Hello,

We make pallet-handling equipment for small factories and sell it through regional dealers. They keep asking for a driverless pallet truck: a low-lift truck that collects a pallet, carries it across the hall and sets it down, and that anyone can take over and steer on foot. We expect to sell 150 a year.

It carries 1,500 kg, centred 600 mm from the heel of the forks. Our pallets are 800 x 1,200 and 1,000 x 1,200 mm, open underneath, with an entry 100 mm high and 650 mm clear between the outer runners. The pallet must rise at least 90 mm off the floor within 8 seconds. Loads stand up to 1.7 m high, pallet included, and the truck must still find its way while carrying one.

The halls are dry, with 5 mm floor joints and 5% ramps up to 10 m long. We want 1.5 m/s on the level and a safe hold on a ramp without power. A normal hour is ten pallets, each 50 m loaded and 50 m back, with 4 hours between charges. The truck docks itself at our charging station. Its sprung contacts reach out 40 mm: two power contacts 147 and 201 mm above the floor, and two sensing contacts at 174 mm, 37 mm either side of the centre.

Limits are 1,800 mm long with the handle upright, 1,050 wide, 2,200 high and 400 kg, with an outer turning radius of 1,700 mm. The operator's screen must take a 300 N shove and the handle a 150 N pull. The truck must meet ISO 3691-4.

Dealers have a hoist and hand tools, and should change a worn drive in half a day. We need a works cost below €18,000 and total tooling below €25,000.

# The design

The hard part is under the pallet. A 100 mm entry has to admit forks that then carry 1,500 kg and raise it. The other demands are a tight turn, a view over a 1.7 m load, and a truck that 150 sales a year can pay for.

A counterbalanced truck would keep wheels out of the forks. With the load 600 mm ahead of the heel and ballast 400 mm behind it, it needs 1,500 x 600 / 400 = 2,250 kg of ballast. The 400 kg limit rules that out, so the forks get rollers at their tips.

**Lifting from inside 85 mm**

The fork tops sit at 85 mm lowered and 205 raised. The 84 mm rollers stand in windows in the fork tops, 1 mm below the surface. The load centre is 832 mm behind the steering axis and the lowered roller bogies are at 1,227, so each fork's rollers take 1,500 x 9.81 x 832 / 1,227 / 2 = 5.0 kN. With a share of the truck I use 5.24 kN. One roller is rated at 500 kg, or 4.9 kN, so each fork gets two on a rocking bogie, which also eases them over floor joints.

A rocker in each fork swings its bogie down. I can pull the rocker's rod or push it. The rocker turns 29 mm above the floor and the rod needs a lever of 31 mm. A pulled rod would have its pin below the pivot, which is under the floor. So the rods push, with 5.24 x 168 / 31 = 28.4 kN each when the forks are down. A 27 mm steel rod, 879 mm between pins, buckles at about 70 kN.

Those 28 kN make the pins the critical pieces. Each is a short beam, so I put the bushes as close as possible to whatever holds the pin. The rocker shaft carries 14.4 kN a side on a lever of 12.5 mm: 180 N m, or about 230 MPa in a 20 mm pin. The rod pin has a lever of 13 mm and reaches 237 MPa. I allow 300 MPa in 42CrMo4.

The forks are welded from S355: a 6 mm top on 8 mm sides. For an evenly loaded pallet, rod thrust included, a first sum gives about 130 MPa in the shallow part.

Many pallet trucks raise the body with the forks. Here that would move the safety scanners and the navigation sensor by 120 mm at each pick-up. I keep the body still and run a fork carriage inside it, on four rollers in two upright channels. A crank across the carriage is held to the frame by two links. As the carriage rises, the crank turns and pushes both rods, so the forks stay level. Rod and link together press 31 kN on each end of the crank's shaft, on a lever of 22 mm: 680 N m, or about 260 MPa in a 30 mm shaft. At 25 mm it would be about 450.

One hydraulic cylinder lifts the carriage. Its stroke equals the lift, so its mean force is the weight raised: 1,500 kg plus about 115 kg of carriage, or 15.8 kN. A 40 mm bore needs 126 bar for that, and 160 bar is available. Ball washers at both ends keep side load out of it, and closed valves hold the load.

**One wheel that drives and steers**

Two fixed drive wheels turned at different speeds would drag the fork rollers sideways, because the two axle lines are parallel and 1.2 m apart. One steered drive wheel avoids this. At 90 degrees the truck turns about a point between its bogies.

On the ramp, with 2% rolling resistance, 1,835 kg needs 1,835 x 9.81 x 0.07 = 1,260 N, or 145 N m at the 230 mm wheel. On the level it needs 41 N m. The bought motor and 20:1 gearbox give 90 N m continuously and 270 at peak, so a short ramp is an overload that the motor can take and a long one is not. The 16 N m brake holds 320 N m at the wheel, against 104 from the slope.

The motor stands upright and still on the drive plate while the gear case turns beneath it, so no motor cable twists. The wheel carries about 690 kg. Scrubbing an 85 mm tread on the spot takes about 0.8 x 6.8 kN x 85 / 4 = 115 N m. The steering servo gives 245 N m through its 35:1 gearbox and a 20-to-123 gear pair. Sprung casters either side steady the body. The width limit lets them stand 618 mm apart and leaves room for a scanner on each front corner.

Motors, gears and cylinder share one plate, bolted up under the deck with eight M12 screws. A dealer takes off the covers, hangs the truck from two eyes in the roof, props the frame and the forks so that nobody works under a load on the hoist, frees the hose, the cables and the cylinder's top screw, sets a lift table under the wheel before undoing the eight screws, and lowers the whole unit.

**Seeing over the load, and being handled**

A raised 1.7 m load reaches 1,805 mm. The lidar's window starts at 1,938, on a 76 x 3 mm tube. A 300 N shove at the screen puts 246 N m into its foot, about 20 MPa in the tube.

The tiller springs upright when released. Its stem turns in two ball bearings, and its two cables run down the stem's 14 mm bore. A belly button protects the person walking ahead of it. Mast cables run inside the tube, and the fork-tip leads in steel conduits.

Stop buttons, scanners and bumper act through a two-channel safety controller on both drives, the contactors and the lowering valve.

**What 150 a year pays for**

Frame, forks and linkage are mostly laser-cut plate and sawn bar, welded, with the bearing holes finished afterwards so that welding cannot spoil their alignment. Pins are turned or ground bar. An injection mould for the 766 mm wide front cover would spend the tooling budget alone, so the cover is vacuum-formed ABS over one raised tool, with 1.5 degrees of draft. The tiller's shells are printed in PA12 and need no tools. Motors, gearbox, slewing ring, casters, cylinder, power pack, battery and sensors are bought.

Assembly starts with the welded frame. The carriage comes complete with its linkage and enters from below, then the drive unit. Battery, electrics, tiller and mast follow, and the covers close last.

**Check against the brief**

- Payload 1,500 kg at 600 mm: static strength of the pins, rods and crank shaft met by calculation, fatigue life not shown. The rod, rocker and bogie pins and the crank's 30 mm shaft stay below 300 MPa. At about 260 MPa that shaft is still the weak spot of the lift, and its failure could drop a pallet. With the welded rockers and rod yokes and the rocker shaft's step to 16 mm, it needs a fatigue sum before release, then a load and fatigue test.
- Pallet entry: met, 15 mm above the forks and 25 mm each side of their 600 mm span. Block pallets with only 600 mm between their outer blocks would have no side clearance.
- Pallet off the floor: met, 105 mm in 6 s at 20 mm/s, against 90 mm in 8 s.
- View over the load: met, by 133 mm.
- Speed: the gearing gives 1.8 m/s. To be tested loaded.
- Ramps and floor joints: torque and holding are sufficient by calculation; motor heating is to be tested. Even the 75 mm caster wheels sink under 0.1 mm into a 5 mm gap. Lowered forks clear the floor by only 11 mm, so before a ramp the truck raises them for one second, by 20 mm; anyone steering it on foot must do the same.
- Four hours: to be tested. Moves average about 100 W and electronics 145 W, so 48 V x 23 Ah lasts about 4.5 h when new. Below 89% of that capacity it misses 4 h, so the truck needs a larger battery.
- Docking: contact positions met, with bars at 147 and 201 mm and pads at 174 mm, 37 mm either side of the centre. The bars stand 15 mm behind the bumper's edge, within the station's 40 mm reach. The docking run is to be tested.
- Size: met, 1,629 x 932 x 1,993 mm, within 1,800 x 1,050 x 2,200.
- Mass: estimated at 335 kg, to be weighed.
- Turning radius: met, 1,542 mm lowered and 1,506 raised, below 1,700.
- Screen shove: at 20 MPa the tube is under a tenth of mild steel's yield; the foot's plate, welds and screws must be worked out, then the complete mast tested.
- Handle pull: 150 N puts about 258 MPa in the tiller's 8 mm stop pin, the weak spot there. To be tested.
- ISO 3691-4: to be assessed. The scanners cannot see straight behind the body, and the fork-tip sensors are not safety devices, so pick-up places need slow travel or guarding. Slow means 0.3 m/s, which the safety controller holds whenever the truck drives itself forks first; where the forks could pin someone, slow is not enough and the place must be guarded.
- Drive change in half a day: to be tested. It takes a lift table besides the dealer's hoist and hand tools, so this stays open: the buyer must say whether dealers can have one, or the unit needs a way down on the hoist.
- Cost and tooling: not costed; quotes must be set against €18,000 and €25,000 before release. Laser-cut frames, one forming tool, printed shells and a single drive wheel serve both.

design.py (build123d, millimetres) builds the pieces and their assembly, and ends with product, the parts list, where each made piece names the folder of its shop programs. Part 1 of 6:

FILE: design.py
"""Autonomous pallet truck, 1,500 kg. The origin lies on the floor under the steering axis; the forks point along +x."""

import math
from functools import cache

from build123d import *


CUT = Mode.SUBTRACT
SIDES = (-1, 1)  # -1 is the side with the stop button and the meter
UP, DOWN, AFT, FORE, PORT, NEAR = (0, 0, 1), (0, 0, -1), (1, 0, 0), (-1, 0, 0), (0, 1, 0), (0, -1, 0)
RUN, PRESS, SEAT = 0.05, 0.04, 0.02  # off a shaft that runs, onto a shaft that is pressed in, off the bore round a ball bearing
CLEAR = {3: 3.4, 4: 4.5, 5: 5.5, 6: 6.6, 8: 9, 10: 11, 12: 13.5}  # ISO 273, medium
PITCH = {3: 0.5, 4: 0.7, 5: 0.8, 6: 1, 8: 1.25, 10: 1.5, 12: 1.75}  # ISO 261, coarse
FINE_PITCH = 1.5
EDGE_BREAK = 0.3  # chamfer on the cut edges that a hand meets on the large plates; the small ones are tumbled

# Body
FRONT, REAR, HALF, TOP, SEAM = -195, 225, 385, 736, 55
SHOULDER_Y, SHOULDER_R, KNEE_Z, KNEE_R = 248, 50, 374, 150
SKIRT_T, SKIRT_R, SKIRT_LOW, SKIRT_SIDE, SKIRT_BROW, SKIRT_REAR = 5, 110, 45, 199, 231, 296
BROW_Y = (193, 231)
SHELL_T, SHELL_EDGE = 2, 106
SHELL_SCREWS_X, SHELL_SCREW_Z, TAB_T = (67, 215), 248, 4
CORNER_SCREW, CORNER_T = (262, 660), 5
BACK_SCREWS = [(s * y, z) for s in SIDES for y, z in ((345, 75), (345, 170), (150, 711))]
CLIP_Y, CLIP_PITCH, CLIP_Z = 174, 20, 165
CONTROL_X, STOP_Z, METER_Z, SOCKET_Z = 114, 657, 503, 442
PANEL_HOLE, METER_HOLE = 22.3, 45  # IEC 60947-5-1 for the buttons

# Front cover
COVER_T, COVER_FRONT, COVER_HALF, COVER_DRAFT = 3, -192, 383, 1.5
COVER_BROW, COVER_CREST_X = (-183, 630), -76
COVER_SCREW, COVER_NOTCH_R = (33, 142), 74
# Height; edge of the front; corner x and y; where the flank meets the flat side; edge of the scoop; corner radius
COVER_ROWS = [(170, 328, -127, 383, 20, 120, 55), (355, 327, -127, 383, 20, 120, 55), (400, 314, -126, 369, 20, 122, 55),
              (450, 289, -125, 341, 20, 127, 50), (500, 263, -124, 309, 12, 134, 45), (550, 248, -122, 281, -10, 146, 36),
              (600, 236, -118, 264, -34, 159, 28), (630, 232, -108, 258, -44, 166, 25), (670, 235, -85, 255, -42, 172, 25),
              (705, 241, -55, 254, -25, 165, 25), (740, 239, -25, 244, 5, 135, 25)]

# Bumper, corner scanners and charging block
APRON_TOP, APRON_T, APRON_FRONT, APRON_HALF, APRON_R = 104, 5, -245, 445, 70
EDGE_T, EDGE_LOW, EDGE_TOP, EDGE_END, RAIL_T = 21, 76, 101, 181, 3
BRACKET_Y, BRACKET_X, BRACKET_BAR, BRACKET_HOLES = (100, 247), (-81, 166), 12, (19, 37)
SCANNER_AT, GUARD, GUARD_T, GUARD_H, CRADLE_H, GUARD_EAR = (-191, 390), 66, 3, 81, 39, (10, 45)
CHARGE_Z, CHARGE_W, CHARGE_H, CHARGE_BOX, CHARGE_T, CHARGE_SCREW_Y = 174, 170, 93, 41, 13, 76
BAR_L, BAR_W, BAR_T, BAR_Z, BAR_SCREW_Y, BAR_SUNK = 153, 22, 5, 27, 66, 3
PAD_L, PAD_Y, PAD_HOLE = 52, 37, 17
CONTACT_SLEEVE = (6, 10, 11)  # bore, outside, length

# Drive frame
CHEEK_Y, CHEEK_T, CHEEK_TOP, CHEEK_FRONT = 233, 10, 600, -70
DECK_Z, DECK_T, DECK_FRONT = 337.5, 15, -178
CHANNEL_X, CHANNEL_W, CHANNEL_H, CHANNEL_T, CHANNEL_LOW = 145, 65, 30, 6, 255
ROOF_Z, ROOF_T, ROOF_FRONT, BEAM_W, BEAM_H = 724, 10, 74, 15, 25
CASTER_AT, CASTER_H, CASTER_TRAIL, CASTER_WHEEL, CASTER_BOLTS, BRIDGE_L, BRIDGE_T = (-10, 309), 165, 27, (75, 35), (105, 80), 148, 20

# Drive unit
WHEEL_D, WHEEL_W, HUB_PCD, TRACTION_RATIO = 230, 85, 70, 20
DRIVE_T, DRIVE_X, DRIVE_Y = 15, 150, 168
DRIVE_BOLTS = [(x, s * y) for x, y in ((-132, 148), (-132, 55), (132, 148), (132, 85)) for s in SIDES]
SLEW_BORE, SLEW_D, SLEW_H, SLEW_SPIGOT, SLEW_INNER_PCD, SLEW_OUTER_PCD = 115, 240, 28, 2, 139, 217
MODULE, RING_TEETH, PINION_TEETH, GEAR_W, BACKLASH, STEER_RATIO = 2, 123, 20, 22, 0.1, 35
GEAR_Z, STEER_AT, LAYSHAFT_Y = 270, (55, -132), 68
MOTOR_SIZE, MOTOR_PILOT, MOTOR_PCD, MOTOR_TOP, BRAKE_H, BRAKE_PCD = 130, 110, 145, 481, 40, 112
STEER_PCD, STEER_NECK, STEER_BOX_TOP, STEER_TOP = 70, 44, 432, 529

# Forks and lift
LIFT, HEEL_X, HEEL_T, HEEL_TOP, HEEL_BAR_T, HEEL_BAR_TOP = 120, 222, 10, 560, 20, 165
FORK_Y, FORK_W, FORK_TOP, FORK_LOW, FORK_BELLY, FORK_T, FORK_SIDE_T = 215, 170, 85, 30, 11, 6, 8
TAPER_X, TIP_X, TIP_W, TIP_LOW, BELLY_X = 1296, 1363, 100, 46, (882, 1004, 1161)
LUG_WINDOW, TIP_SCREW, TIP_BEVEL = (1041, 45, 54, 28), (1344, 28), (3, 30)
ROCKER_AT, ROD_PIN, BOGIE_AT = (1059, 29), (-19, 31), (168, 13)
ROCKER_Y, ROCKER_T, ROD_LUG_R, PIN_D, BUSH_D, ROD_ACCESS = 52.5, 12, 14, 16, 18, 21
ROCKER_HUB, ROCKER_SEAT = 34, 31
# Bushes: bore, outside, length
CLEVIS_BUSH, EYE_BUSH, ROCKER_BUSH, BOGIE_BUSH = (20, 23, 25), (20, 23, 12), (20, 23, 15), (12, 14, 8)
BOGIE_ROCK, BOGIE_STOP_R, BOGIE_STOP_D = (-52, 8), 23, 8
ROLLER_D, ROLLER_W, ROLLER_X, BOGIE_T, BOGIE_Y, AXLE_D, AXLE_END = 84, 70, 52, 8, 42, 20, 14
CRANK_AT, CRANK_SHORT, CRANK_LONG, ANCHOR_AT = (175, 102), (-14, -42), (-207, 40), (40, 288)
CRANK_TUBE, CRANK_HALF, CRANK_T, SHAFT_D, LONG_ARM_Y, BRACKET_T = 45, 244, 15, 30, 179.5, 12
LINK_Y, LINK_T, LINK_PIN_D, LINK_GAP, CRANK_PIN_SEAT = 198, 20, 20, 1, 18
ROD_D, ROD_NECK, ROD_THREAD, ROD_START, CLEVIS_L, CLEVIS_W, CLEVIS_H = 27, 80, 22, 44, 72, 50, 30
EYE_L, EYE_W, EYE_H, EYE_THROAT, EYE_ROOT_R, EYE_BLEND_R = 91, 30, 25, 14, 2, 10
UPRIGHT_Y, UPRIGHT_T, GUIDE_Z, GUIDE_D, GUIDE_STUB = 196, 12, (282, 515), 52.5, 25
RAM_X, RAM_TOP, CROSSHEAD_T, RAM_KEEPER, STUB_SHIM = 112, 535, 20, (20, 34), 2
FLAP_AT, FLAP_HALF, FLAP_L, FLAP_T, FLAP_TILT, FLAP_OFF, FLAP_LUG_Y, FLAP_SPRING_Z = (229, 320), 360, 175, 2, 5, 7, 150, 230
TONGUE_HALF, TONGUE_L, FLAP_EAR_T, FLAP_PIVOT_L, FLAP_STOP_H = 110, 225, 8, 10, 70

# Tiller; its heights are from the hinge
HINGE_Z, TILLER_LEAN, TILLER_DROP, TILLER_SWING = 801, 7, 80, 75
FLANGE_D, FLANGE_T, FLANGE_PCD, FLANGE_SCREWS, SLEEVE_D, SLEEVE_L = 144, 12, 128, (0, 60, 180, 300), 80, 52
RING_D, RING_BORE, RING_T, RING_PCD = 86, 50, 9, 72
STEM_D, STEM_BORE, NECK_D, NECK_TOP, STEM_FLATS = 30, 14, 44, -38, 24
LEVER_HUB, LEVER_W, LEVER_T, SEGMENT_T, SEGMENT_R = 48, 16, 12, 16, 33
ARM_W, ARM_DEEP, ARM_T, ARM_OFF, ARM_FROM, ARM_TO = 60, 50, 3, 11, 72, 295
LUG_T, KNUCKLE_Y, ARM_LUG_Y, GAS_FOOT, GAS_HEAD, GAS_PIN_D = 8, 13.5, 23, (-20, -14), (1, 176), 8
BARREL_R, BARREL_HALF, HUB_CAP_D, HUB_CAP_Y, SHROUD_SCREW_Z = 36, 42, 64, 56, 48
HEAD_HALF, HEAD_T, GRIP_D, GRIP_BAR_D, GRIP_AT, THROTTLE_AT, BELLY_TRAVEL = 50, 2.5, 31, 18, (-21, 274), (-86, 430), 4
GRIP_PATH, GRIP_BEND, GRIP_SEAM = [(-15, 40, 267), (-47, 210, 315), (-106, 178, 388), (-83, 58, 436)], 28, 30
GRIP_CHEEK = {50: [(-92, 378, 6), (-60, 322, 90), (-46, 250, 8), (8, 244, 8), (8, 288, 60), (-10, 334, 90), (-56, 394, 6)],
              66: [(-80, 372, 4), (-45, 318, 90), (-33, 251, 12), (2, 247, 12), (1, 284, 60), (-20, 325, 90), (-62, 378, 4)]}

# Mast; its x is from the tube's axis
MAST_X, MAST_D, MAST_T, MAST_TOP = 142, 76, 3, 1790
FOOT_T, FOOT_X, FOOT_HALF, GUSSET, GUSSET_T = 8, (-64, 80), 105, (44, 80), 6
FOOT_SCREWS = [(x, s * y) for x, y in ((-53, 75), (53, 88)) for s in SIDES]
BOX_X, BOX_HALF, BOX_Z, BOX_T, BOX_SCREW = (-122, -48), 165, (1449, 1657), 2, (-72, 100)
BOX_BACK_T = 3
DISPLAY_AT, DISPLAY, BEZEL, DISPLAY_BODY = (20, 1553), (220, 136), (252, 170), (224, 142)  # 10.1 inch
BUTTON_Y, BUTTON_Z, ANTENNA_AT, BEACON_X = -130, (1600, 1550, 1500), (-81, 151), -86
POD, POD_R, POD_Z, POD_T, LID_T, LID_SCREW = 160, 10, (1770, 1908), 2, 4, (50, 1894)
LIDAR_X, SINK_POSTS, SINK_H, LIDAR_SCREWS = -6, (25, 39), 19, (24, 24)
CAMERA_AT, DEPTH_AT, DEPTH_TILT, LAMP_Z, LAMP_OUT, LAMP_TILT = (-121, 1888), (-120, 1845), 30, 1783, 26, 30


def sin(a):
    return math.sin(math.radians(a))


def cos(a):
    return math.cos(math.radians(a))


def tan(a):
    return math.tan(math.radians(a))


def bearing_of(x, y):
    return math.degrees(math.atan2(y, x))


def polar(r, a):
    return r * cos(a), r * sin(a)


def circle_of(pcd, count, first=0):
    return [polar(pcd / 2, first + 360 * i / count) for i in range(count)]


def corners(dx, dy, x=0, y=0):
    return [(x + a * dx, y + b * dy) for a in SIDES for b in SIDES]


def mirrored(*half):
    """An outline that is symmetric about its second axis, from its right half."""
    return [*half, *[(-c[0], *c[1:]) for c in reversed(half)]]


def facing(point, way):
    """A place whose z points the given way: where a screw's head stands, or a hole begins."""
    way = Vector(way).normalized()
    return Location(Plane(point, x_dir=PORT if abs(way.X) > 0.9 else Vector(AFT) - way * way.X, z_dir=way))


def level(points, z, way=UP):
    return [facing((x, y, z), way) for x, y in points]


def outline(*points):
    """A closed outline; a third number is that corner's radius."""
    with BuildSketch(mode=Mode.PRIVATE) as sketch:
        Polygon(*[p[:2] for p in points])
        for p in points:
            if len(p) > 2 and p[2]:
                fillet(sketch.vertices().sort_by_distance(p[:2])[0], p[2])
    return sketch.sketch


def rounded(width, high, r):
    return outline(*mirrored((width / 2, -high / 2, r), (width / 2, high / 2, r)))


def lever(*eyes):
    """The outline round circles (x, y, radius), given anticlockwise."""
    spans = []
    for (x, y, r), (u, v, s) in zip(eyes, [*eyes[1:], eyes[0]]):
        out = bearing_of(u - x, v - y) - math.degrees(math.acos((r - s) / math.hypot(u - x, v - y)))
        spans.append(out)
    with BuildSketch(mode=Mode.PRIVATE) as sketch:
        with BuildLine():
            for i, (x, y, r) in enumerate(eyes):
                u, v, s = eyes[i - 1]
                Line(Vector(u, v) + polar(s, spans[i - 1]), Vector(x, y) + polar(r, spans[i - 1]))
                CenterArc((x, y), r, spans[i - 1], (spans[i] - spans[i - 1]) % 360)
        make_face()
    return sketch.sketch


def key_outline(width, length):
    return lever((0, (width - length) / 2, width / 2), (0, (length - width) / 2, width / 2))


def strip(path, t, r):
    """The section of bent sheet: t thick to the left of the path, inside radius r or a corner's third number."""
    points = [Vector(p[:2]) for p in path]
    lefts = [Vector(UP).cross(b - a).normalized() for a, b in zip(points, points[1:])]
    near, far = [], []
    for p, given, a, b in zip(points, path, [lefts[0], *lefts], [*lefts, lefts[-1]]):
        q, inside, turn = p + (a + b) * (t / (1 + a.dot(b))), given[2] if len(given) > 2 else r, a.cross(b).Z
        radii = (0, 0) if abs(turn) < 1e-6 else (inside + t, inside) if turn > 0 else (inside, inside + t)
        near.append((p.X, p.Y, radii[0]))
        far.append((q.X, q.Y, radii[1]))
    return outline(*near, *reversed(far))


def along(axis, sketch, a, b, mode=Mode.ADD):
    """Extrudes a sketch from a to b: along "x" it is drawn in y and z, along "y" in x and z."""
    plane, way = {"x": (Plane.YZ, AFT), "y": (Plane.XZ, PORT), "z": (Plane.XY, UP)}[axis]
    return extrude(Pos(Vector(way) * min(a, b)) * (plane * sketch), abs(b - a), dir=way, mode=mode)


def block(xs, ys, zs, r=0, axis="z", mode=Mode.ADD):
    """A block between these bounds, its edges along one axis rounded."""
    (a, b), (c, d), ends = {"x": (ys, zs, xs), "y": (xs, zs, ys), "z": (xs, ys, zs)}[axis]
    return along(axis, outline((a, c, r), (b, c, r), (b, d, r), (a, d, r)), *ends, mode)


def broken(blank, skin, chosen=lambda middle: True, open_holes=()):
    """A cut plate with a chamfer where the faces of its skin meet the cut, on the edges chosen by their middles and round the holes of these diameters."""
    with BuildPart() as part:
        add(blank)
        edges = [edge for face in part.faces().filter_by(skin) for edge in face.edges() if not edge.is_closed or round(2 * edge.radius, 2) in open_holes]
        chamfer([edge for edge in edges if edges.count(edge) == 1 and chosen(edge @ 0.5)], EDGE_BREAK)
    return part.part


def about(size, middle=0):
    return middle - size / 2, middle + size / 2


def boss(d, a, b, places=(Location(),), mode=Mode.ADD):
    """A cylinder from a to b along the z of each place."""
    with Locations(*[p * Pos(0, 0, (a + b) / 2) for p in places]):
        Cylinder(d / 2, abs(b - a), mode=mode)


def turned(*profile, at=Location(), mode=Mode.ADD):
    """Revolves an outline of (diameter, z) or (diameter, z, corner radius) about the z of a place."""
    section = Plane.XZ * outline(*[(p[0] / 2, *p[1:]) for p in profile])
    return revolve(at * section, Plane(at).location.z_axis, mode=mode)


def holes(d, places, depth):
    boss(d, -depth, 0, places, CUT)


def tapped(m, places, depth):
    """Blind threads, drilled three pitches deeper."""
    holes(m, places, depth)
    holes(round(m - PITCH[m], 1), places, depth + 3 * PITCH[m])


def countersunk(m, places, depth):
    """Seats for ISO 10642 screws."""
    holes(CLEAR[m], places, depth)
    with Locations(*places):
        Cone(CLEAR[m] / 2, 1.12 * m, 1.12 * m - CLEAR[m] / 2, align=(Align.CENTER, Align.CENTER, Align.MAX), mode=CUT)


def bush_seat(d, place, length):
    """A through bore from a place, with a lead-in at both ends."""
    turned((0, 0), (d + 1, 0), (d, -0.5), (d, 0.5 - length), (d + 1, -length), (0, -length), at=place, mode=CUT)


def pierced(d, points):
    with Locations(*points):
        Circle(d / 2, mode=CUT)


def hexagon(flats, a, b, mode=Mode.ADD):
    along("z", outline(*circle_of(flats / cos(30), 6)), a, b, mode)


# Standard parts

CLINCH_HOLE, CLIP_REACH, CLIP_T, LUG_REACH, LUG_TONGUE, LUG_BARREL = 5.4, 8, 1.5, 15, 1.5, 14
SOCKET_H, STUD_D, STUD_H = 3, 10, 12


@cache
def make_cap_screw(m, length):
    head, key = {3: (5.5, 2.5), 4: (7, 3), 5: (8.5, 4), 6: (10, 5), 8: (13, 6), 10: (16, 8), 12: (18, 10)}[m]
    with BuildPart() as part:
        turned((0, -length), (m - 0.8, -length), (m, 0.4 - length), (m, 0), (head, 0), (head, 0.9 * m), (head - 0.2 * m, m), (0, m))
        hexagon(key, 0.45 * m, m, CUT)
    return part.part


@cache
def make_button_screw(m, length):
    head, key = {3: (5.7, 2), 4: (7.6, 2.5), 5: (9.5, 3), 6: (10.5, 4), 8: (14, 5)}[m]
    with BuildPart() as part:
        turned((0, -length), (m - 0.8, -length), (m, 0.4 - length), (m, 0), (head, 0), (head, 0.08 * m), (0.7 * head, 0.55 * m, 0.5 * m), (0, 0.55 * m))
        hexagon(key, 0.2 * m, m, CUT)
    return part.part


@cache
def make_flat_screw(m, length):
    with BuildPart() as part:
        turned((0, -length), (m - 0.8, -length), (m, 0.4 - length), (m, -0.62 * m), (2.24 * m, 0), (0, 0))
        hexagon({3: 2, 4: 2.5, 5: 3, 6: 4}[m], -0.4 * m, 0, CUT)
    return part.part


@cache
def make_tapping_screw(d, length):
    with BuildPart() as part:
        turned((0, -length), (0.2 * d, -length), (d, 0.8 * d - length), (d, 0), (1.9 * d, 0), (1.9 * d, 0.8 * d, 0.4 * d), (0, 0.8 * d))
        block(about(d), about(0.2 * d), (0.4 * d, d), mode=CUT)
        block(about(0.2 * d), about(d), (0.4 * d, d), mode=CUT)
    return part.part


@cache
def make_set_screw(m, length):
    with BuildPart() as part:
        turned((0, -length), (m - 0.9, -length), (m, 0.5 - length), (m, -0.3), (m - 0.6, 0), (0, 0))
        hexagon(m / 2, -0.6 * m, 0, CUT)
    return part.part


@cache
def make_shoulder_screw(d, length, m, thread, head, high):
    with BuildPart() as part:
        turned((0, -length - thread), (m, -length - thread), (m, -length), (d - RUN, -length), (d - RUN, 0), (head, 0), (head, high), (0, high))
        hexagon(d / 2, high / 2, high, CUT)
    return part.part


@cache
def make_nut(m, flats, high):
    with BuildPart() as part:
        hexagon(flats, 0, high)
        boss(m, 0, high, mode=CUT)
    return part.part


@cache
def make_ring(bore, d, length):
    """A washer, spacer, spring pin or bearing ring, standing on z = 0."""
    with BuildPart() as part:
        turned((bore, 0), (d, 0), (d, length), (bore, length))
    return part.part


@cache
def make_bush(bore, d, length):
    """A wrapped bush to ISO 3547, standing on z = 0."""
    with BuildPart() as part:
        turned((bore, 0), (d - 0.5, 0), (d, 0.6), (d, length - 0.6), (d - 0.5, length), (bore, length))
    return part.part


# DIN 471, by the shaft's diameter: thickness, groove, lug, width opposite the gap, plier hole, lug's width, gap, grams
CIRCLIPS = {12: (1, 11.5, 3.3, 1.8, 1.7, 3.4, 3.3, 0.45), 16: (1, 15.2, 3.7, 2.2, 1.7, 3.4, 3.3, 0.756), 20: (1.2, 19, 4, 2.6, 2, 4, 3.6, 1.308),
            25: (1.2, 23.9, 4.4, 3, 2, 4, 4.2, 1.838), 30: (1.5, 28.6, 5, 3.5, 2, 4, 4.2, 3.158)}


@cache
def make_circlip(shaft):
    t, groove, lug, back, hole, wide, gap, _ = CIRCLIPS[shaft]
    inner, across = groove / 2, (gap + wide) / 2
    with BuildPart() as part:
        with BuildSketch() as flat:
            with Locations((0, 0.2 * back)):
                Circle(inner + 0.8 * back)
            with Locations(*[(s * across, -0.6 * inner) for s in SIDES]):
                Rectangle(wide, inner + lug, align=(Align.CENTER, Align.MAX))
            Circle(inner + lug, mode=Mode.INTERSECT)
            Circle(inner, mode=CUT)
            Rectangle(gap, inner + 2 * lug, align=(Align.CENTER, Align.MAX), mode=CUT)
            fillet(flat.vertices(), 0.15 * back)
            pierced(hole, [(s * across, -math.sqrt((inner + lug - hole) ** 2 - across ** 2)) for s in SIDES])
        extrude(amount=t)
    return part.part


@cache
def make_grommet(bore, hole, t):
    """In a wall from z = -t to 0; its tapered lip is pushed through the hole."""
    with BuildPart() as part:
        turned((bore, -t - 1.5), (hole - 0.4, -t - 1.5), (hole + 1.6, -t), (hole, -t), (hole, 0), (hole + 4, 0), (hole + 4, 1.5, 1), (bore, 1.5))
    return part.part


@cache
def make_slot_grommet(length, width, t):
    """Lines a slot in a wall from z = -t to 0."""
    with BuildPart() as part:
        for grow, a, b, mode in ((4, 0, 1.5, Mode.ADD), (0, -t, 0, Mode.ADD), (1.6, -t - 1.5, -t, Mode.ADD), (-4, -t - 1.5, 1.5, CUT)):
            along("z", key_outline(width + grow, length + grow).rotate(Axis.Z, 90), a, b, mode)
    return part.part


@cache
def make_insert(m, d, length):
    with BuildPart() as part:
        turned((m, 0), (d, 0), (d, -length), (m, -length))
    return part.part


@cache
def make_clinch_nut():
    with BuildPart() as part:
        turned((4, -0.9), (CLINCH_HOLE, -0.9), (CLINCH_HOLE, 0), (7.9, 0), (7.9, 2), (4, 2))
    return part.part


def clip_eye(d):
    """Where a P-clip holds a cable of this diameter."""
    return Pos(CLIP_REACH + d / 2, 0, CLIP_T + d / 2 + 0.1)


@cache
def make_cable_clip(d):
    """Its screw stands at the origin; the cable runs along y."""
    eye = facing(clip_eye(d).position, PORT)
    with BuildPart() as part:
        block((-5, eye.position.X), about(10), (0, CLIP_T))
        boss(d + 2 * CLIP_T, -5, 5, [eye])
        boss(d, -5, 5, [eye], CUT)
        boss(CLEAR[4], 0, CLIP_T, mode=CUT)
    return part.part


@cache
def make_cable_lug(d):
    """A right-angle lug for an M5 stud and a cable of this diameter."""
    with BuildPart() as part:
        along("z", lever((0, 0, 5.5), (LUG_REACH, 0, d / 2 + 1.5)), 0, LUG_TONGUE)
        boss(d + 2, LUG_TONGUE, LUG_BARREL, [Pos(LUG_REACH, 0)])
        boss(d, LUG_TONGUE, LUG_BARREL, [Pos(LUG_REACH, 0)], CUT)
        boss(5.3, 0, LUG_TONGUE, mode=CUT)
    return part.part


def spring_of(sizes):
    """The room that a coil spring takes as fitted"""
    with BuildPart() as part:
        boss(sizes["outer"], 0, sizes["fitted_length"])
        boss(sizes["outer"] - 2 * sizes["wire"], 0, sizes["fitted_length"], mode=CUT)
    return part.part


def pin_of(d, length, grooves=()):
    """A pin about its middle, with DIN 471 grooves that begin at these heights."""
    with BuildPart() as part:
        turned((0, -length / 2), (d - 1.6, -length / 2), (d, 0.8 - length / 2), (d, length / 2 - 0.8), (d - 1.6, length / 2), (0, length / 2))
        for z in grooves:
            t, groove, *_ = CIRCLIPS[round(d)]
            end = z + math.copysign(t + 0.1, z)
            turned((groove, z), (d + 1, z), (d + 1, end), (groove, end), mode=CUT)
    return part.part


# Front cover

SLOPE = bearing_of(KNEE_Z - TOP, SHOULDER_Y - HALF) % 180  # of the sides, from upright


def blended(path, z):
    """Where a path of (place, height, corner radius) stands at a height."""
    for a, b, c in zip(path, path[1:], path[2:]):
        p, back, on = Vector(b[:2]), (Vector(a[:2]) - b[:2]).normalized(), (Vector(c[:2]) - b[:2]).normalized()
        reach = b[2] / tan(back.get_angle(on) / 2)
        if z < (p + back * reach).Y:
            return p.X + (z - p.Y) * back.X / back.Y
        if z <= (p + on * reach).Y + 1e-6:
            centre = p + (back + on).normalized() * math.hypot(reach, b[2])
            return centre.X + math.copysign(math.sqrt(max(b[2] ** 2 - (z - centre.Y) ** 2, 0)), p.X - centre.X)


def cover_row(z):
    """The rows at a height, each kink eased over 50 mm."""
    def straight(h):
        a, b = next(((a, b) for a, b in zip(COVER_ROWS, COVER_ROWS[1:]) if h <= b[0]), COVER_ROWS[-2:])
        return [p + (q - p) * (h - a[0]) / (b[0] - a[0]) for p, q in zip(a[1:], b[1:])]
    return [sum(column) / 21 for column in zip(*[straight(z + 2.5 * k) for k in range(-10, 11)])]


def cover_section(z):
    """Half of the plan at a height, from the middle of the front to behind the seam: each corner as its start, tip and end."""
    edge, corner_x, corner_y, flank_x, scoop_y, radius = cover_row(z)
    cheek, middle = (blended([(COVER_FRONT, 170), (*COVER_BROW, r), (COVER_CREST_X, TOP, 25), (0, TOP)], z) for r in (25, 230))
    side = blended([(COVER_HALF, 170), (COVER_HALF, KNEE_Z, KNEE_R), (SHOULDER_Y - 2, TOP, SHOULDER_R), (0, TOP)], z)
    shoulder = SHOULDER_Y - 2 + (TOP - z) * (COVER_HALF - SHOULDER_Y + 2) / (TOP - KNEE_Z) - side if z > COVER_BROW[1] else 0
    edge, corner_y, corner_x = edge - shoulder, min(corner_y - shoulder, side), max(corner_x, cheek + 45)
    plan = [(middle, 0), (middle, scoop_y - 9 - (middle - cheek) / 2), (cheek, scoop_y + 9), (cheek, edge),
            (corner_x, corner_y), (max(flank_x, corner_x + 35), side), (SEAM + 20, side)]
    plan = [Vector(x, y) for x, y in plan]
    points = [plan[0]]
    for a, b, c, reach in zip(plan, plan[1:], plan[2:], (6, 6, 0.5 * radius + 6, 0.4 * radius, 8)):
        points += [b + (a - b).normalized() * reach, b, b + (c - b).normalized() * reach]
    return [Vector(p.X, p.Y - (SEAM - p.X) * tan(COVER_DRAFT) * p.Y / side, z - (SEAM - p.X) * tan(COVER_DRAFT)) for p in [*points, plan[-1]]]


@cache
def cover_body(wall):
    """The cover's solid, or with a wall the room inside it; both run on past the seam and the lower edge."""
    heights = [*range(180, 330, 25), *range(330, 600, 15), *range(600, 712, 8), *[TOP - 24 * (1 - k / 6) ** 2 for k in range(7)]]
    sections = []
    for z in heights:
        points, under = cover_section(z), cover_section(z - 0.01)
        ways = [(b - a).normalized() for a, b in zip(points, points[1:])]
        inner = []
        for p, q, before, after in zip(points, under, [ways[0], *ways], [*ways, ways[-1]]):
            a, b = (Vector(-sin(COVER_DRAFT), 0, cos(COVER_DRAFT)) if z == TOP else (p - q).cross(way).normalized() for way in (before, after))
            inner.append(p - (a + b) * (wall / (1 + a.dot(b))))
        if z == heights[0]:
            inner = [Vector(p.X, p.Y, z) for p in inner]
        ring = [Vector(p.X, -p.Y, p.Z) for p in reversed(inner[1:])] + inner[1:]
        lines = [Edge.make_line(ring[i], ring[i + 1]) for i in range(0, len(ring), 3)]
        bends = [Edge.make_bezier(*ring[i:i + 3]) for i in range(1, len(ring) - 1, 3)]
        sections.append(Wire([*lines, *bends, Edge.make_line(ring[-1], ring[0])]))
    return Solid.make_loft(sections)


COVER_SEAT = TOP - (SEAM - COVER_SCREW[0]) * tan(COVER_DRAFT)
COVER_SCREWS = [(COVER_SCREW[0], s * COVER_SCREW[1]) for s in SIDES]


def cover_hem():
    """What is trimmed from the lower edge, seen from the front."""
    return outline(*mirrored((HALF + 20, 150), (HALF + 20, SKIRT_SIDE + 1), (BROW_Y[1] + 1, SKIRT_SIDE + 1, 8), (BROW_Y[0] + 1, SKIRT_BROW + 1, 8)))


def cover_notch():
    """What is trimmed from the top, round the tiller's flange."""
    with BuildSketch(mode=Mode.PRIVATE) as sketch:
        Circle(COVER_NOTCH_R)
        half = [(0, COVER_NOTCH_R), (SEAM + 1, COVER_NOTCH_R, 30), (SEAM + 1, SHELL_EDGE + 10), (SEAM + 30, SHELL_EDGE + 10)]
        add(outline(*half, *[(c[0], -c[1], *c[2:]) for c in reversed(half)]))
    return sketch.sketch


@cache
def make_front_cover():
    with BuildPart() as part:
        add(cover_body(0))
        block((FRONT - 20, SEAM), about(2 * HALF + 20), (SKIRT_SIDE - 10, TOP + 10), mode=Mode.INTERSECT)
        add(cover_body(COVER_T), mode=CUT)
        along("x", cover_hem(), FRONT - 30, SEAM + 10, CUT)
        along("z", cover_notch(), TOP - 25, TOP + 10, CUT)
        holes(CLEAR[6], level(COVER_SCREWS, TOP + 5), 15)
    return part.part


def make_cover_post():
    with BuildPart() as part:
        boss(COVER_POST_D, 0, COVER_POST_H)
        boss(CLEAR[5], 0, COVER_POST_H, mode=CUT)
    return part.part


COVER_POST_D, COVER_POST_H = 16, round(COVER_SEAT - COVER_T - ROOF_Z - 0.2, 1)
CLIP_SCREWS = [(s * CLIP_Y + k * CLIP_PITCH / 2, CLIP_Z) for s in SIDES for k in SIDES]


def make_cover_clip():
    """Stands behind the cover's lower edge."""
    with BuildPart() as part:
        along("y", strip([(3.5, 90), (3.5, 62), (0, 48), (0, -10)], 2, 2), *about(36))
        holes(CLEAR[4], [facing((2, k * CLIP_PITCH / 2, 0), AFT) for k in SIDES], 2)
    return part.part


# Skirt, rear housing

SHELL_SCREWS = [facing((x, s * HALF, SHELL_SCREW_Z), (0, s, 0)) for s in SIDES for x in SHELL_SCREWS_X]
SKIRT_WAYS = [facing((FRONT, s * 213, 82), FORE) for s in SIDES]  # for the scanner and bumper leads


def skirt_blank():
    with BuildPart() as part:
        along("z", strip([(REAR, HALF), (FRONT, HALF), (FRONT, -HALF), (REAR, -HALF)], SKIRT_T, SKIRT_R - SKIRT_T), SKIRT_LOW, SKIRT_REAR)
        with BuildSketch(Plane.YZ.offset(SEAM + 1)):
            add(outline(*mirrored((BROW_Y[0], SKIRT_BROW, 8), (BROW_Y[1], SKIRT_SIDE, 8), (HALF + 5, SKIRT_SIDE), (HALF + 5, SKIRT_REAR + 5))))
        extrude(amount=FRONT - SEAM - 5, mode=CUT)
        block((FRONT, FRONT + SKIRT_T), about(80), about(74, CHARGE_Z), 10, "x", CUT)
        holes(5, [facing((FRONT, s * CHARGE_SCREW_Y, CHARGE_Z), FORE) for s in SIDES], SKIRT_T)
        holes(4, [facing((FRONT, y, z), FORE) for y, z in CLIP_SCREWS], SKIRT_T)
        holes(22, SKIRT_WAYS, SKIRT_T)
        countersunk(4, SHELL_SCREWS, SKIRT_T)
    return part.part


def make_skirt():
    return broken(skirt_blank(), lambda face: face.area > SKIRT_R * (SKIRT_SIDE - SKIRT_LOW))


def on_side(z, x=CONTROL_X, s=-1):
    """A place on a sloping side; the near one carries the controls."""
    return facing((x, s * (HALF - (z - KNEE_Z) * tan(SLOPE)), z), (0, s * cos(SLOPE), sin(SLOPE)))


ISOLATOR_AT = on_side(SOCKET_Z, 180, 1)


def side_shell(s):
    path = [(HALF, SKIRT_REAR + 1), (HALF, KNEE_Z, KNEE_R - SHELL_T), (SHOULDER_Y, TOP, SHOULDER_R - SHELL_T), (SHELL_EDGE, TOP)]
    return strip([(s * p[0], *p[1:]) for p in path][::s], SHELL_T, 0)


def control_shell_blank():
    with BuildPart() as part:
        along("x", side_shell(-1), SEAM + 1, REAR)
        holes(PANEL_HOLE, [on_side(STOP_Z), on_side(SOCKET_Z)], SHELL_T)
        holes(METER_HOLE, [on_side(METER_Z)], SHELL_T)
        holes(CLEAR[3], [on_side(z, CONTROL_X - 26) for z in (569, 588)], SHELL_T)
    return part.part


def plain_shell_blank():
    with BuildPart() as part:
        along("x", side_shell(1), SEAM + 1, REAR)
        holes(METER_HOLE, [ISOLATOR_AT], SHELL_T)
    return part.part


def broken_shell(blank):
    return broken(blank, lambda face: abs(face.normal_at().X) < 0.1 and face.area > 2 * SHELL_T * (REAR - SEAM))


def make_control_shell():
    return broken_shell(control_shell_blank())


def make_plain_shell():
    return broken_shell(plain_shell_blank())


def make_shell_tab():
    """Welded inside a shell; its joggle passes behind the skirt."""
    with BuildPart() as part:
        along("x", strip([(SHELL_T, 95), (SHELL_T, 72), (SKIRT_T, 50), (SKIRT_T, -12)], TAB_T, TAB_T), *about(20))
        holes(4, [facing((0, SKIRT_T, 0), NEAR)], TAB_T)
    return part.part


def make_shell_corner():
    """Takes the back panel's screw; its slanted edge is welded to the shell."""
    inside = lambda z: HALF - (z - KNEE_Z) * tan(SLOPE) - SHELL_T / cos(SLOPE) - CORNER_SCREW[0]
    with BuildPart() as part:
        with BuildSketch():
            add(outline((-14, -22, 5), (inside(CORNER_SCREW[1] - 22), -22), (inside(CORNER_SCREW[1] + 15), 15), (-14, 15, 5)))
            pierced(5, [(0, 0)])
        extrude(amount=CORNER_T / 2, both=True)
    return part.part


BACK_PLACES = [*BACK_SCREWS, *[(s * CORNER_SCREW[0], CORNER_SCREW[1]) for s in SIDES]]


def make_back_panel():
    with BuildPart() as part:
        with BuildSketch(Plane.YZ):
            add(outline(*mirrored((225, 490, 20), (305, 330, 20), (305, SKIRT_LOW), (HALF, SKIRT_LOW), (HALF, KNEE_Z, KNEE_R), (SHOULDER_Y, TOP, SHOULDER_R))))
            pierced(CLEAR[5], BACK_PLACES)
            with Locations((0, 640)), GridLocations(24, 0, 9, 1):
                SlotOverall(60, 6, rotation=90, mode=CUT)
        extrude(amount=SHELL_T)
    return part.part


LEAD_BRACKET_Y, LEAD_BRACKET, LEAD_SCREW_X = 140, (28, 12, 20), 21


def make_lead_bracket():
    """Carries a clip for each charging lead, which keeps it from the steered wheel."""
    length, width, high = LEAD_BRACKET
    with BuildPart() as part:
        block((0, length), about(width), about(high))
        holes(4, level([(LEAD_SCREW_X, 0)], high / 2), high)
    return part.part


def make_rear_post():
    with BuildPart() as part:
        with BuildSketch(Plane.YZ):
            add(outline((-35, SKIRT_LOW + 10), (35, SKIRT_LOW + 10), (35, 190), (-35, 190)))
            pierced(5, [(0, z) for _, z in BACK_SCREWS[:2]])
        extrude(amount=CHEEK_T)
    return part.part


# Bumper

APRON_SCREWS = {s: [*[(FRONT - d, s * y) for y in BRACKET_Y for d in BRACKET_HOLES], *[(x, s * (HALF + d)) for x in BRACKET_X for d in BRACKET_HOLES]] for s in SIDES}
SCANNER_WAY = 14
SCANNERS = {s: Pos(SCANNER_AT[0], s * SCANNER_AT[1], APRON_TOP) * Rot(0, 0, -45 * s) for s in SIDES}
GUARD_SCREWS = {s: [SCANNERS[s] * Pos(GUARD_EAR[0], k * GUARD_EAR[1], GUARD_T) for k in SIDES] for s in SIDES}


def apron_of(s):
    with BuildPart() as part:
        with BuildSketch():
            edge = [(APRON_FRONT, 0.5), (APRON_FRONT, APRON_HALF, APRON_R), (EDGE_END + 1, APRON_HALF), (EDGE_END + 1, 461), (198, 461), (REAR, 434),
                    (REAR, HALF), (FRONT, HALF, SKIRT_R), (FRONT, 0.5)]
            add(outline(*[(c[0], s * c[1], *c[2:]) for c in edge]))
            pierced(4, [(p.position.X, p.position.Y) for p in GUARD_SCREWS[s]])
            pierced(SCANNER_WAY, [(SCANNER_AT[0], s * SCANNER_AT[1])])
        extrude(amount=-APRON_T)
        countersunk(4, level(APRON_SCREWS[s], 0), APRON_T)
    return part.part


def make_near_apron():
    return apron_of(-1)


def make_far_apron():
    return apron_of(1)


def apron_bracket(length):
    with BuildPart() as part:
        block((0, length), about(BRACKET_BAR), (-BRACKET_BAR, 0))
        holes(4, level([(d, 0) for d in BRACKET_HOLES], 0), BRACKET_BAR)
    return part.part


def make_front_bracket():
    return apron_bracket(FRONT - APRON_FRONT - RAIL_T)


def make_side_bracket():
    return apron_bracket(APRON_HALF - HALF - RAIL_T)


def round_bumper(out, t):
    x, y = APRON_FRONT - out, APRON_HALF + out
    return strip([(EDGE_END, y), (x, y), (x, -y), (EDGE_END, -y)], t, APRON_R + out - t)


def bumper_rail_blank():
    with BuildPart() as part:
        along("z", round_bumper(0, RAIL_T), 0, APRON_TOP - APRON_T - EDGE_LOW)
        holes(7, [facing((APRON_FRONT, -211, 10), FORE)], RAIL_T)
    return part.part


def make_bumper_rail():
    return broken(bumper_rail_blank(), lambda face: abs(face.normal_at().Z) < 0.1, lambda middle: middle.Z < 1)


def make_bumper_edge():
    with BuildPart() as part:
        along("z", round_bumper(EDGE_T, EDGE_T), 0, EDGE_TOP - EDGE_LOW)
        rim = [e for e in part.edges() if abs(e.center().Y) > APRON_HALF + EDGE_T - 1 or e.center().X < APRON_FRONT - EDGE_T + 1 or e.geom_type == GeomType.CIRCLE and e.radius > APRON_R + 1]
        fillet([e for e in rim if abs(e.tangent_at(0.5).Z) < 0.5], 3)
    return part.part


# Corner scanners: each looks along its own -x

SCANNER_SCREWS = [facing((GUARD / 2, y, 22), AFT) for y in (-18, 18)]


def make_scanner_hood():
    with BuildPart() as part:
        along("y", strip([(GUARD / 2, 0), (GUARD / 2, GUARD_H), (-GUARD / 2, GUARD_H)], GUARD_T, GUARD_T), *about(GUARD))
        holes(CLEAR[4], SCANNER_SCREWS, GUARD_T)
    return part.part


def make_scanner_cradle():
    with BuildPart() as part:
        along("z", strip([(GUARD / 2 - GUARD_T, GUARD / 2), (-GUARD / 2, GUARD / 2), (-GUARD / 2, -GUARD / 2), (GUARD / 2 - GUARD_T, -GUARD / 2)], GUARD_T, GUARD_T), 0, CRADLE_H)
        block((-GUARD, -GUARD / 2 + 3), about(18), (-1, 15), axis="x", mode=CUT)
    return part.part


def make_guard_ear():
    with BuildPart() as part:
        with BuildSketch():
            add(outline((-20, GUARD / 2 - GUARD_EAR[1]), (20, GUARD / 2 - GUARD_EAR[1]), (20, 9, 2), (-20, 9, 2)))
            pierced(CLEAR[4], [(0, 0)])
        extrude(amount=-GUARD_T)
    return part.part


def make_scanner_base():
    with BuildPart() as part:
        block((-28, GUARD / 2 - GUARD_T), about(56), (6, 40), 4)
        boss(5.5, 0, 1.5, level(corners(23, 23), 40))
        holes(2.5, level(corners(23, 23), 41.5), 1.5)
        holes(4, [p * Pos(0, 0, -GUARD_T) for p in SCANNER_SCREWS], 9)
    return part.part


def make_scanner_window():
    with BuildPart() as part:
        turned((0, 40), (48, 40), (48, 43), (44, 44), (40, 74, 2), (0, 74))
    return part.part


# Charging block: its z points forward, its x across the truck

CHARGER = facing((FRONT, 0, CHARGE_Z), FORE)
CHARGE_FACE, CHARGE_WINDOW, CHARGE_SEAT = CHARGE_BOX + CHARGE_T, (138, 79, 9), (10, 5.5)
CHARGE_SCREWS = [(s * CHARGE_SCREW_Y, 0) for s in SIDES]
BAR_SCREWS = [(s * BAR_SCREW_Y, k * BAR_Z) for s in SIDES for k in SIDES] + [(s * (PAD_Y + PAD_HOLE), 0) for s in SIDES]
BAR_STUDS = [(0, k * BAR_Z) for k in SIDES] + [(s * (PAD_Y - PAD_HOLE), 0) for s in SIDES]


def make_charging_box():
    with BuildPart() as part:
        with BuildSketch():
            Rectangle(CHARGE_W, CHARGE_H)
            RectangleRounded(*CHARGE_WINDOW, mode=CUT)
            pierced(CLEAR[5], CHARGE_SCREWS)
        extrude(amount=CHARGE_BOX)
    return part.part


# The seats of both bars and both pads: x, y, length, width
CONTACT_SEATS, CONTACT_R = [(0, k * BAR_Z, BAR_L + 0.6, BAR_W + 0.6) for k in SIDES] + [(s * PAD_Y, 0, PAD_L + 0.6, BAR_W + 0.6) for s in SIDES], 3.5


def make_charging_block():
    with BuildPart() as part:
        block(about(CHARGE_W), about(CHARGE_H), (0, CHARGE_T))
        for x, y, length, width in CONTACT_SEATS:
            block(about(length, x), about(width, y), (CHARGE_T - BAR_SUNK, CHARGE_T), CONTACT_R, mode=CUT)
        holes(CLEAR[5], level(CHARGE_SCREWS, CHARGE_T), CHARGE_T)
        holes(CONTACT_SLEEVE[1] + 0.5, level(BAR_STUDS, CHARGE_T), CHARGE_T)
        holes(CHARGE_SEAT[0], level(CHARGE_SCREWS, CHARGE_T), CHARGE_SEAT[1])
        holes(4, level(BAR_SCREWS, CHARGE_T), CHARGE_T)
    return part.part


def contact_of(length, screws, stud):
    with BuildPart() as part:
        block(about(length), about(BAR_W), (0, BAR_T), CONTACT_R)
        countersunk(4, level([(x, 0) for x in screws], BAR_T), BAR_T)
        countersunk(5, level([(stud, 0)], BAR_T), BAR_T)
    return part.part


def make_contact_sleeve():
    """Stands through the block, so that the stud clamps bar, sleeve and lug copper to copper."""
    bore, d, length = CONTACT_SLEEVE
    with BuildPart() as part:
        boss(d, 0, length)
        boss(bore, 0, length, mode=CUT)
    return part.part


def make_charging_bar():
    return contact_of(BAR_L, (-BAR_SCREW_Y, BAR_SCREW_Y), 0)


def make_charging_pad():
    return contact_of(PAD_L, (PAD_HOLE,), -PAD_HOLE)


# Drive frame

CHEEK_IN, CHEEK_OUT, DECK_TOP, ROOF_TOP = CHEEK_Y - CHEEK_T / 2, CHEEK_Y + CHEEK_T / 2, DECK_Z + DECK_T, ROOF_Z + ROOF_T
GUIDE_X = CHANNEL_X + CHANNEL_W / 2
# Units on the cheeks: the middle's x and z, length, height, depth
TRACTION_DRIVE, STEERING_DRIVE, CONVERTER = (-35, 405, 150, 100, 48), (-60, 250, 130, 80, 40), (0, 545, 110, 66, 28)
CONTACTORS, CONTACTOR, FUSE_BOX = [(103, z) for z in (335, 405, 475)], (44, 44, 56), (103, 555, 44, 56, 30)
SPEAKER, PACK_AT, PACK_BOLTS = (0, 549, 80, 80, 32), (-15, 275), 28
PANEL_SCREW_X = (-55, 55)
SHELF_SCREWS = [(x, s * CHEEK_Y) for x in PANEL_SCREW_X for s in SIDES]
BATTERY_X, BATTERY_HALF, BATTERY_H = (-168, -74), 198, 225

BATTERY_SCREWS = [(x, s * 213) for x in (-150, -95) for s in SIDES]
# Slots for the cables: the middle, length and width
UPPER_WAY, LOWER_WAY, PUMP_WAY = ((0, 483), 114, 44), ((-150, 170), 88, 30), ((-15, 400), 134, 64)
HOSE_WAY, HOSE_WAY_D = (103, 380), 32
DECK_WAYS, DECK_WAY = [(-45, s * 200) for s in SIDES], (56, 32)
LEAD_CLIP = (126, 590)  # the screw of a fork lead's clip


def unit_screws(x, z, length, high, *_):
    """Two screws in the ears of a boxed unit, on a diagonal."""
    return [(x + s * (length / 2 + 7), z + s * (high / 2 - 9)) for s in SIDES]


def on_cheek(x, z, *_, s=1):
    return facing((x, s * CHEEK_OUT, z), (0, s, 0))


def ears_of(unit, s=1):
    return [on_cheek(*unit, s=s) * Pos(*p, 3) for p in unit_screws(0, 0, *unit[2:])]


POWER_SCREWS = [p for unit in (TRACTION_DRIVE, STEERING_DRIVE, CONVERTER, FUSE_BOX, *[(*at, *CONTACTOR) for at in CONTACTORS]) for p in ears_of(unit)]
SPEAKER_SCREWS = ears_of(SPEAKER, -1)
PACK_SCREWS = [(PACK_AT[0], PACK_AT[1] + s * PACK_BOLTS) for s in SIDES]


def cheek_outline():
    with BuildSketch(mode=Mode.PRIVATE) as sketch:
        add(outline((FRONT + SKIRT_T, 60), (CHANNEL_X - 12, 60, 10), (CHANNEL_X - 12, CHANNEL_LOW - 12), (CHANNEL_X, CHANNEL_LOW), (CHANNEL_X, CHEEK_TOP),
                    (CHEEK_FRONT, CHEEK_TOP, 5), (CHEEK_FRONT, 470, 20), (-135, 450, 20), (DECK_FRONT, DECK_TOP + 10), (DECK_FRONT, SKIRT_SIDE + 6), (FRONT + SKIRT_T, SKIRT_SIDE - 6)))
        with Locations(UPPER_WAY[0]):
            SlotOverall(*UPPER_WAY[1:], mode=CUT)
        pierced(4, [LEAD_CLIP])
        pierced(LINK_PIN_D + 6, [ANCHOR_AT])
    return sketch.sketch


def make_power_cheek():
    with BuildPart() as part:
        with BuildSketch(Plane.XZ):
            add(cheek_outline())
            pierced(4, [(p.position.X, p.position.Z) for p in POWER_SCREWS])
            with Locations(LOWER_WAY[0]):
                SlotOverall(*LOWER_WAY[1:], rotation=90, mode=CUT)
        extrude(amount=CHEEK_T / 2, both=True)
        tapped(5, level([(x, 0) for x in PANEL_SCREW_X], CHEEK_TOP), 12)
    return part.part


def make_pump_cheek():
    with BuildPart() as part:
        with BuildSketch(Plane.XZ):
            add(cheek_outline())
            pierced(4, [(p.position.X, p.position.Z) for p in SPEAKER_SCREWS])
            pierced(CLEAR[10], PACK_SCREWS)
            pierced(HOSE_WAY_D, [HOSE_WAY])
            with Locations(PUMP_WAY[0]):
                SlotOverall(*PUMP_WAY[1:], mode=CUT)
        extrude(amount=CHEEK_T / 2, both=True)
        tapped(5, level([(x, 0) for x in PANEL_SCREW_X], CHEEK_TOP), 12)
    return part.part


def make_deck():
    with BuildPart() as part:
        with BuildSketch():
            half = [(DECK_FRONT, CHEEK_IN), (CHANNEL_X - 2, CHEEK_IN), (CHANNEL_X - 2, 206, 3), (DRIVE_X, 206, 3)]
            add(outline(*half, *[(c[0], -c[1], *c[2:]) for c in reversed(half)]))
            Circle(SLEW_D / 2, mode=CUT)
            with Locations((DRIVE_X, 0)):
                Rectangle(150, 112, mode=CUT)
            with Locations((10, -115)):
                RectangleRounded(170, 110, 12, mode=CUT)
            with Locations((STEER_AT[0], -STEER_AT[1] - 15)):
                RectangleRounded(36, 70, 12, mode=CUT)
            with Locations(*DECK_WAYS):
                SlotOverall(*DECK_WAY, mode=CUT)
            pierced(12, DRIVE_BOLTS)
            pierced(6, BATTERY_SCREWS)
        extrude(amount=DECK_T)
    return part.part


def make_guide_channel():
    """Steel profile 65 x 30 x 6 for combined bearings of 52.5; its back is at y = 0."""
    with BuildPart() as part:
        block(about(CHANNEL_W), (0, CHANNEL_H), (0, ROOF_Z - CHANNEL_LOW))
        block(about(CHANNEL_W - 2 * CHANNEL_T), (CHANNEL_T, CHANNEL_H), (0, ROOF_Z - CHANNEL_LOW), mode=CUT)
    return part.part


def make_front_beam():
    with BuildPart() as part:
        block((-BEAM_W, 0), about(2 * CHEEK_OUT), (-BEAM_H, 0))
    return part.part


def make_rear_beam():
    with BuildPart() as part:
        block((-BEAM_W, 0), about(2 * CHEEK_OUT), (-BEAM_H, 0))
        holes(5, [facing((0, s * BACK_SCREWS[-1][0], BACK_SCREWS[-1][1] - ROOF_Z), AFT) for s in SIDES], BEAM_W)
    return part.part


MAST_WAY, MAST_WAY_SIZE = (MAST_X - 22.5, 0), (36, 19)  # the slot for the mast's cables
LIFTING_HOLES = [(195, s * 170) for s in SIDES]  # for M12 eye bolts, with the shells off


def make_roof_plate():
    with BuildPart() as part:
        with BuildSketch():
            add(outline((ROOF_FRONT, -200, 5), (REAR, -200), (REAR, 200), (ROOF_FRONT, 200, 5)))
            with Locations(MAST_WAY):
                SlotOverall(*MAST_WAY_SIZE, rotation=90, mode=CUT)
            pierced(12, LIFTING_HOLES)
            pierced(8, [(MAST_X + x, y) for x, y in FOOT_SCREWS])
        extrude(amount=ROOF_T)
    return part.part


FLANGE_HOLES = [polar(FLANGE_PCD / 2, a) for a in FLANGE_SCREWS]


def make_tiller_shelf():
    with BuildPart() as part:
        with BuildSketch():
            half = [(-74, 55, 20), (15, 158, 15), (CHANNEL_X - BEAM_W, 158), (CHANNEL_X - BEAM_W, 100), (ROOF_FRONT + 8, 100, 10)]
            add(outline(*half, *[(c[0], -c[1], *c[2:]) for c in reversed(half)]))
            Circle(SLEEVE_D / 2 + 0.25, mode=CUT)
            pierced(6, FLANGE_HOLES)
            pierced(5, COVER_SCREWS)
        extrude(amount=-ROOF_T)
    return part.part


ANCHOR_BOSS_L, ANCHOR_GROOVE, ANCHOR_LOCK_L = CHEEK_IN - LINK_Y - LINK_T / 2 - LINK_GAP, (18, 6.4), 12
ANCHOR_LOCK = facing((-ANCHOR_GROOVE[0] / 2 - ANCHOR_LOCK_L, 0, -ANCHOR_BOSS_L / 2), FORE)


def make_anchor_boss():
    """Carries the upper pin of a connecting link, which a set screw locks."""
    length = ANCHOR_BOSS_L
    with BuildPart() as part:
        turned((LINK_PIN_D + 1, -length), (39, -length), (40, 0.5 - length), (40, 0), (LINK_PIN_D + 5.7, 0), (LINK_PIN_D + 5.7, CHEEK_T - 0.5), (LINK_PIN_D + 4.7, CHEEK_T),
               (LINK_PIN_D + 1, CHEEK_T), (LINK_PIN_D, CHEEK_T - 0.5), (LINK_PIN_D, 0.5 - length))
        holes(6, [ANCHOR_LOCK], ANCHOR_LOCK_L)
    return part.part


SWITCH_Y, SWITCH_Z = UPRIGHT_Y, (507, 671)  # an upright's nose leaves the lower switch after 7 of the lift, and meets the upper 3 before its end


def make_switch_bar():
    span = SWITCH_Z[1] - SWITCH_Z[0]
    with BuildPart() as part:
        with BuildSketch(Plane.YZ):
            add(outline((-16, -18, 4), (CHEEK_IN - SWITCH_Y - 8, -18), (CHEEK_IN - SWITCH_Y - 8, span + 18), (-16, span + 18, 4)))
            pierced(12.5, [(0, 0), (0, span)])
        extrude(amount=-SKIRT_T)
    return part.part


@cache
def make_proximity_switch(m, length):
    with BuildPart() as part:
        turned((0, 0), (m - 1, 0), (m, 0.5), (m, length - 6), (m - 3, length - 6), (m - 3, length), (0, length))
    return part.part


# Sprung casters

CASTER_HOLES, CASTER_PLATE = corners(CASTER_BOLTS[0] / 2, CASTER_BOLTS[1] / 2), (140, 110, 6)
# The wheel's arm swings about a pivot in the fork, between the ends of two slots; heights are from the floor
CASTER_AXLE, CASTER_PIVOT, CASTER_SEAT, CASTER_SWING, CASTER_STOP = (-CASTER_TRAIL, CASTER_WHEEL[0] / 2), (31, 52), (-10, 88), 24, (35, 139)
CASTER_SPRING, CASTER_SPRING_RISE = dict(wire=5, outer=42, active_coils=4, free_length=69, fitted_length=56), 40
CASTER_SPRING_AT = Pos(CASTER_SEAT[0], 0, CASTER_SEAT[1]) * Rot(0, 90 - CASTER_SPRING_RISE, 0)
CASTER_ARM_Y, CASTER_FORK_Y, CASTER_CROWN = (18.5, 23.5), (24, 30), (143, 152)


def make_caster_bridge():
    with BuildPart() as part:
        with BuildSketch():
            Rectangle(BRIDGE_L, 2 * (HALF - SKIRT_T - CASTER_AT[1]))
            pierced(10, CASTER_HOLES)
        extrude(amount=BRIDGE_T)
    return part.part


def make_caster_plate():
    low, high = CASTER_CROWN
    with BuildPart() as part:
        block(about(CASTER_PLATE[0]), about(CASTER_PLATE[1]), (CASTER_H - CASTER_PLATE[2], CASTER_H), 8)
        turned((0, low - 3), (24, low - 3), (24, low - 0.1), (16, low - 0.1), (16, high + 0.1), (96, high + 0.1), (96, CASTER_H), (0, CASTER_H))
        holes(CLEAR[10], level(CASTER_HOLES, CASTER_H), CASTER_PLATE[2])
    return part.part


def make_caster_fork():
    side = outline((-30, CASTER_CROWN[1] - 3), (-8, 70, 20), (22, 38, 12), (44, 42, 12), (54, 112, 10), (39, CASTER_CROWN[1] - 3))
    with BuildSketch() as slotted:
        add(side)
        with Locations(CASTER_PIVOT):
            SlotArc(Edge.make_circle(CASTER_STOP[0], start_angle=CASTER_STOP[1] - CASTER_SWING, end_angle=CASTER_STOP[1]), 10.04, mode=CUT)
    with BuildPart() as part:
        boss(100, *CASTER_CROWN)
        for s in SIDES:
            along("y", slotted.sketch, *[s * y for y in CASTER_FORK_Y])
        extrude(CASTER_SPRING_AT * Pos(0, 0, CASTER_SPRING["fitted_length"]) * rounded(44, 2 * CASTER_FORK_Y[0], 0), 5)
        boss(12, -CASTER_FORK_Y[0], CASTER_FORK_Y[0], [facing((CASTER_PIVOT[0], 0, CASTER_PIVOT[1]), PORT)])
        boss(16.1, *CASTER_CROWN, mode=CUT)
    return part.part
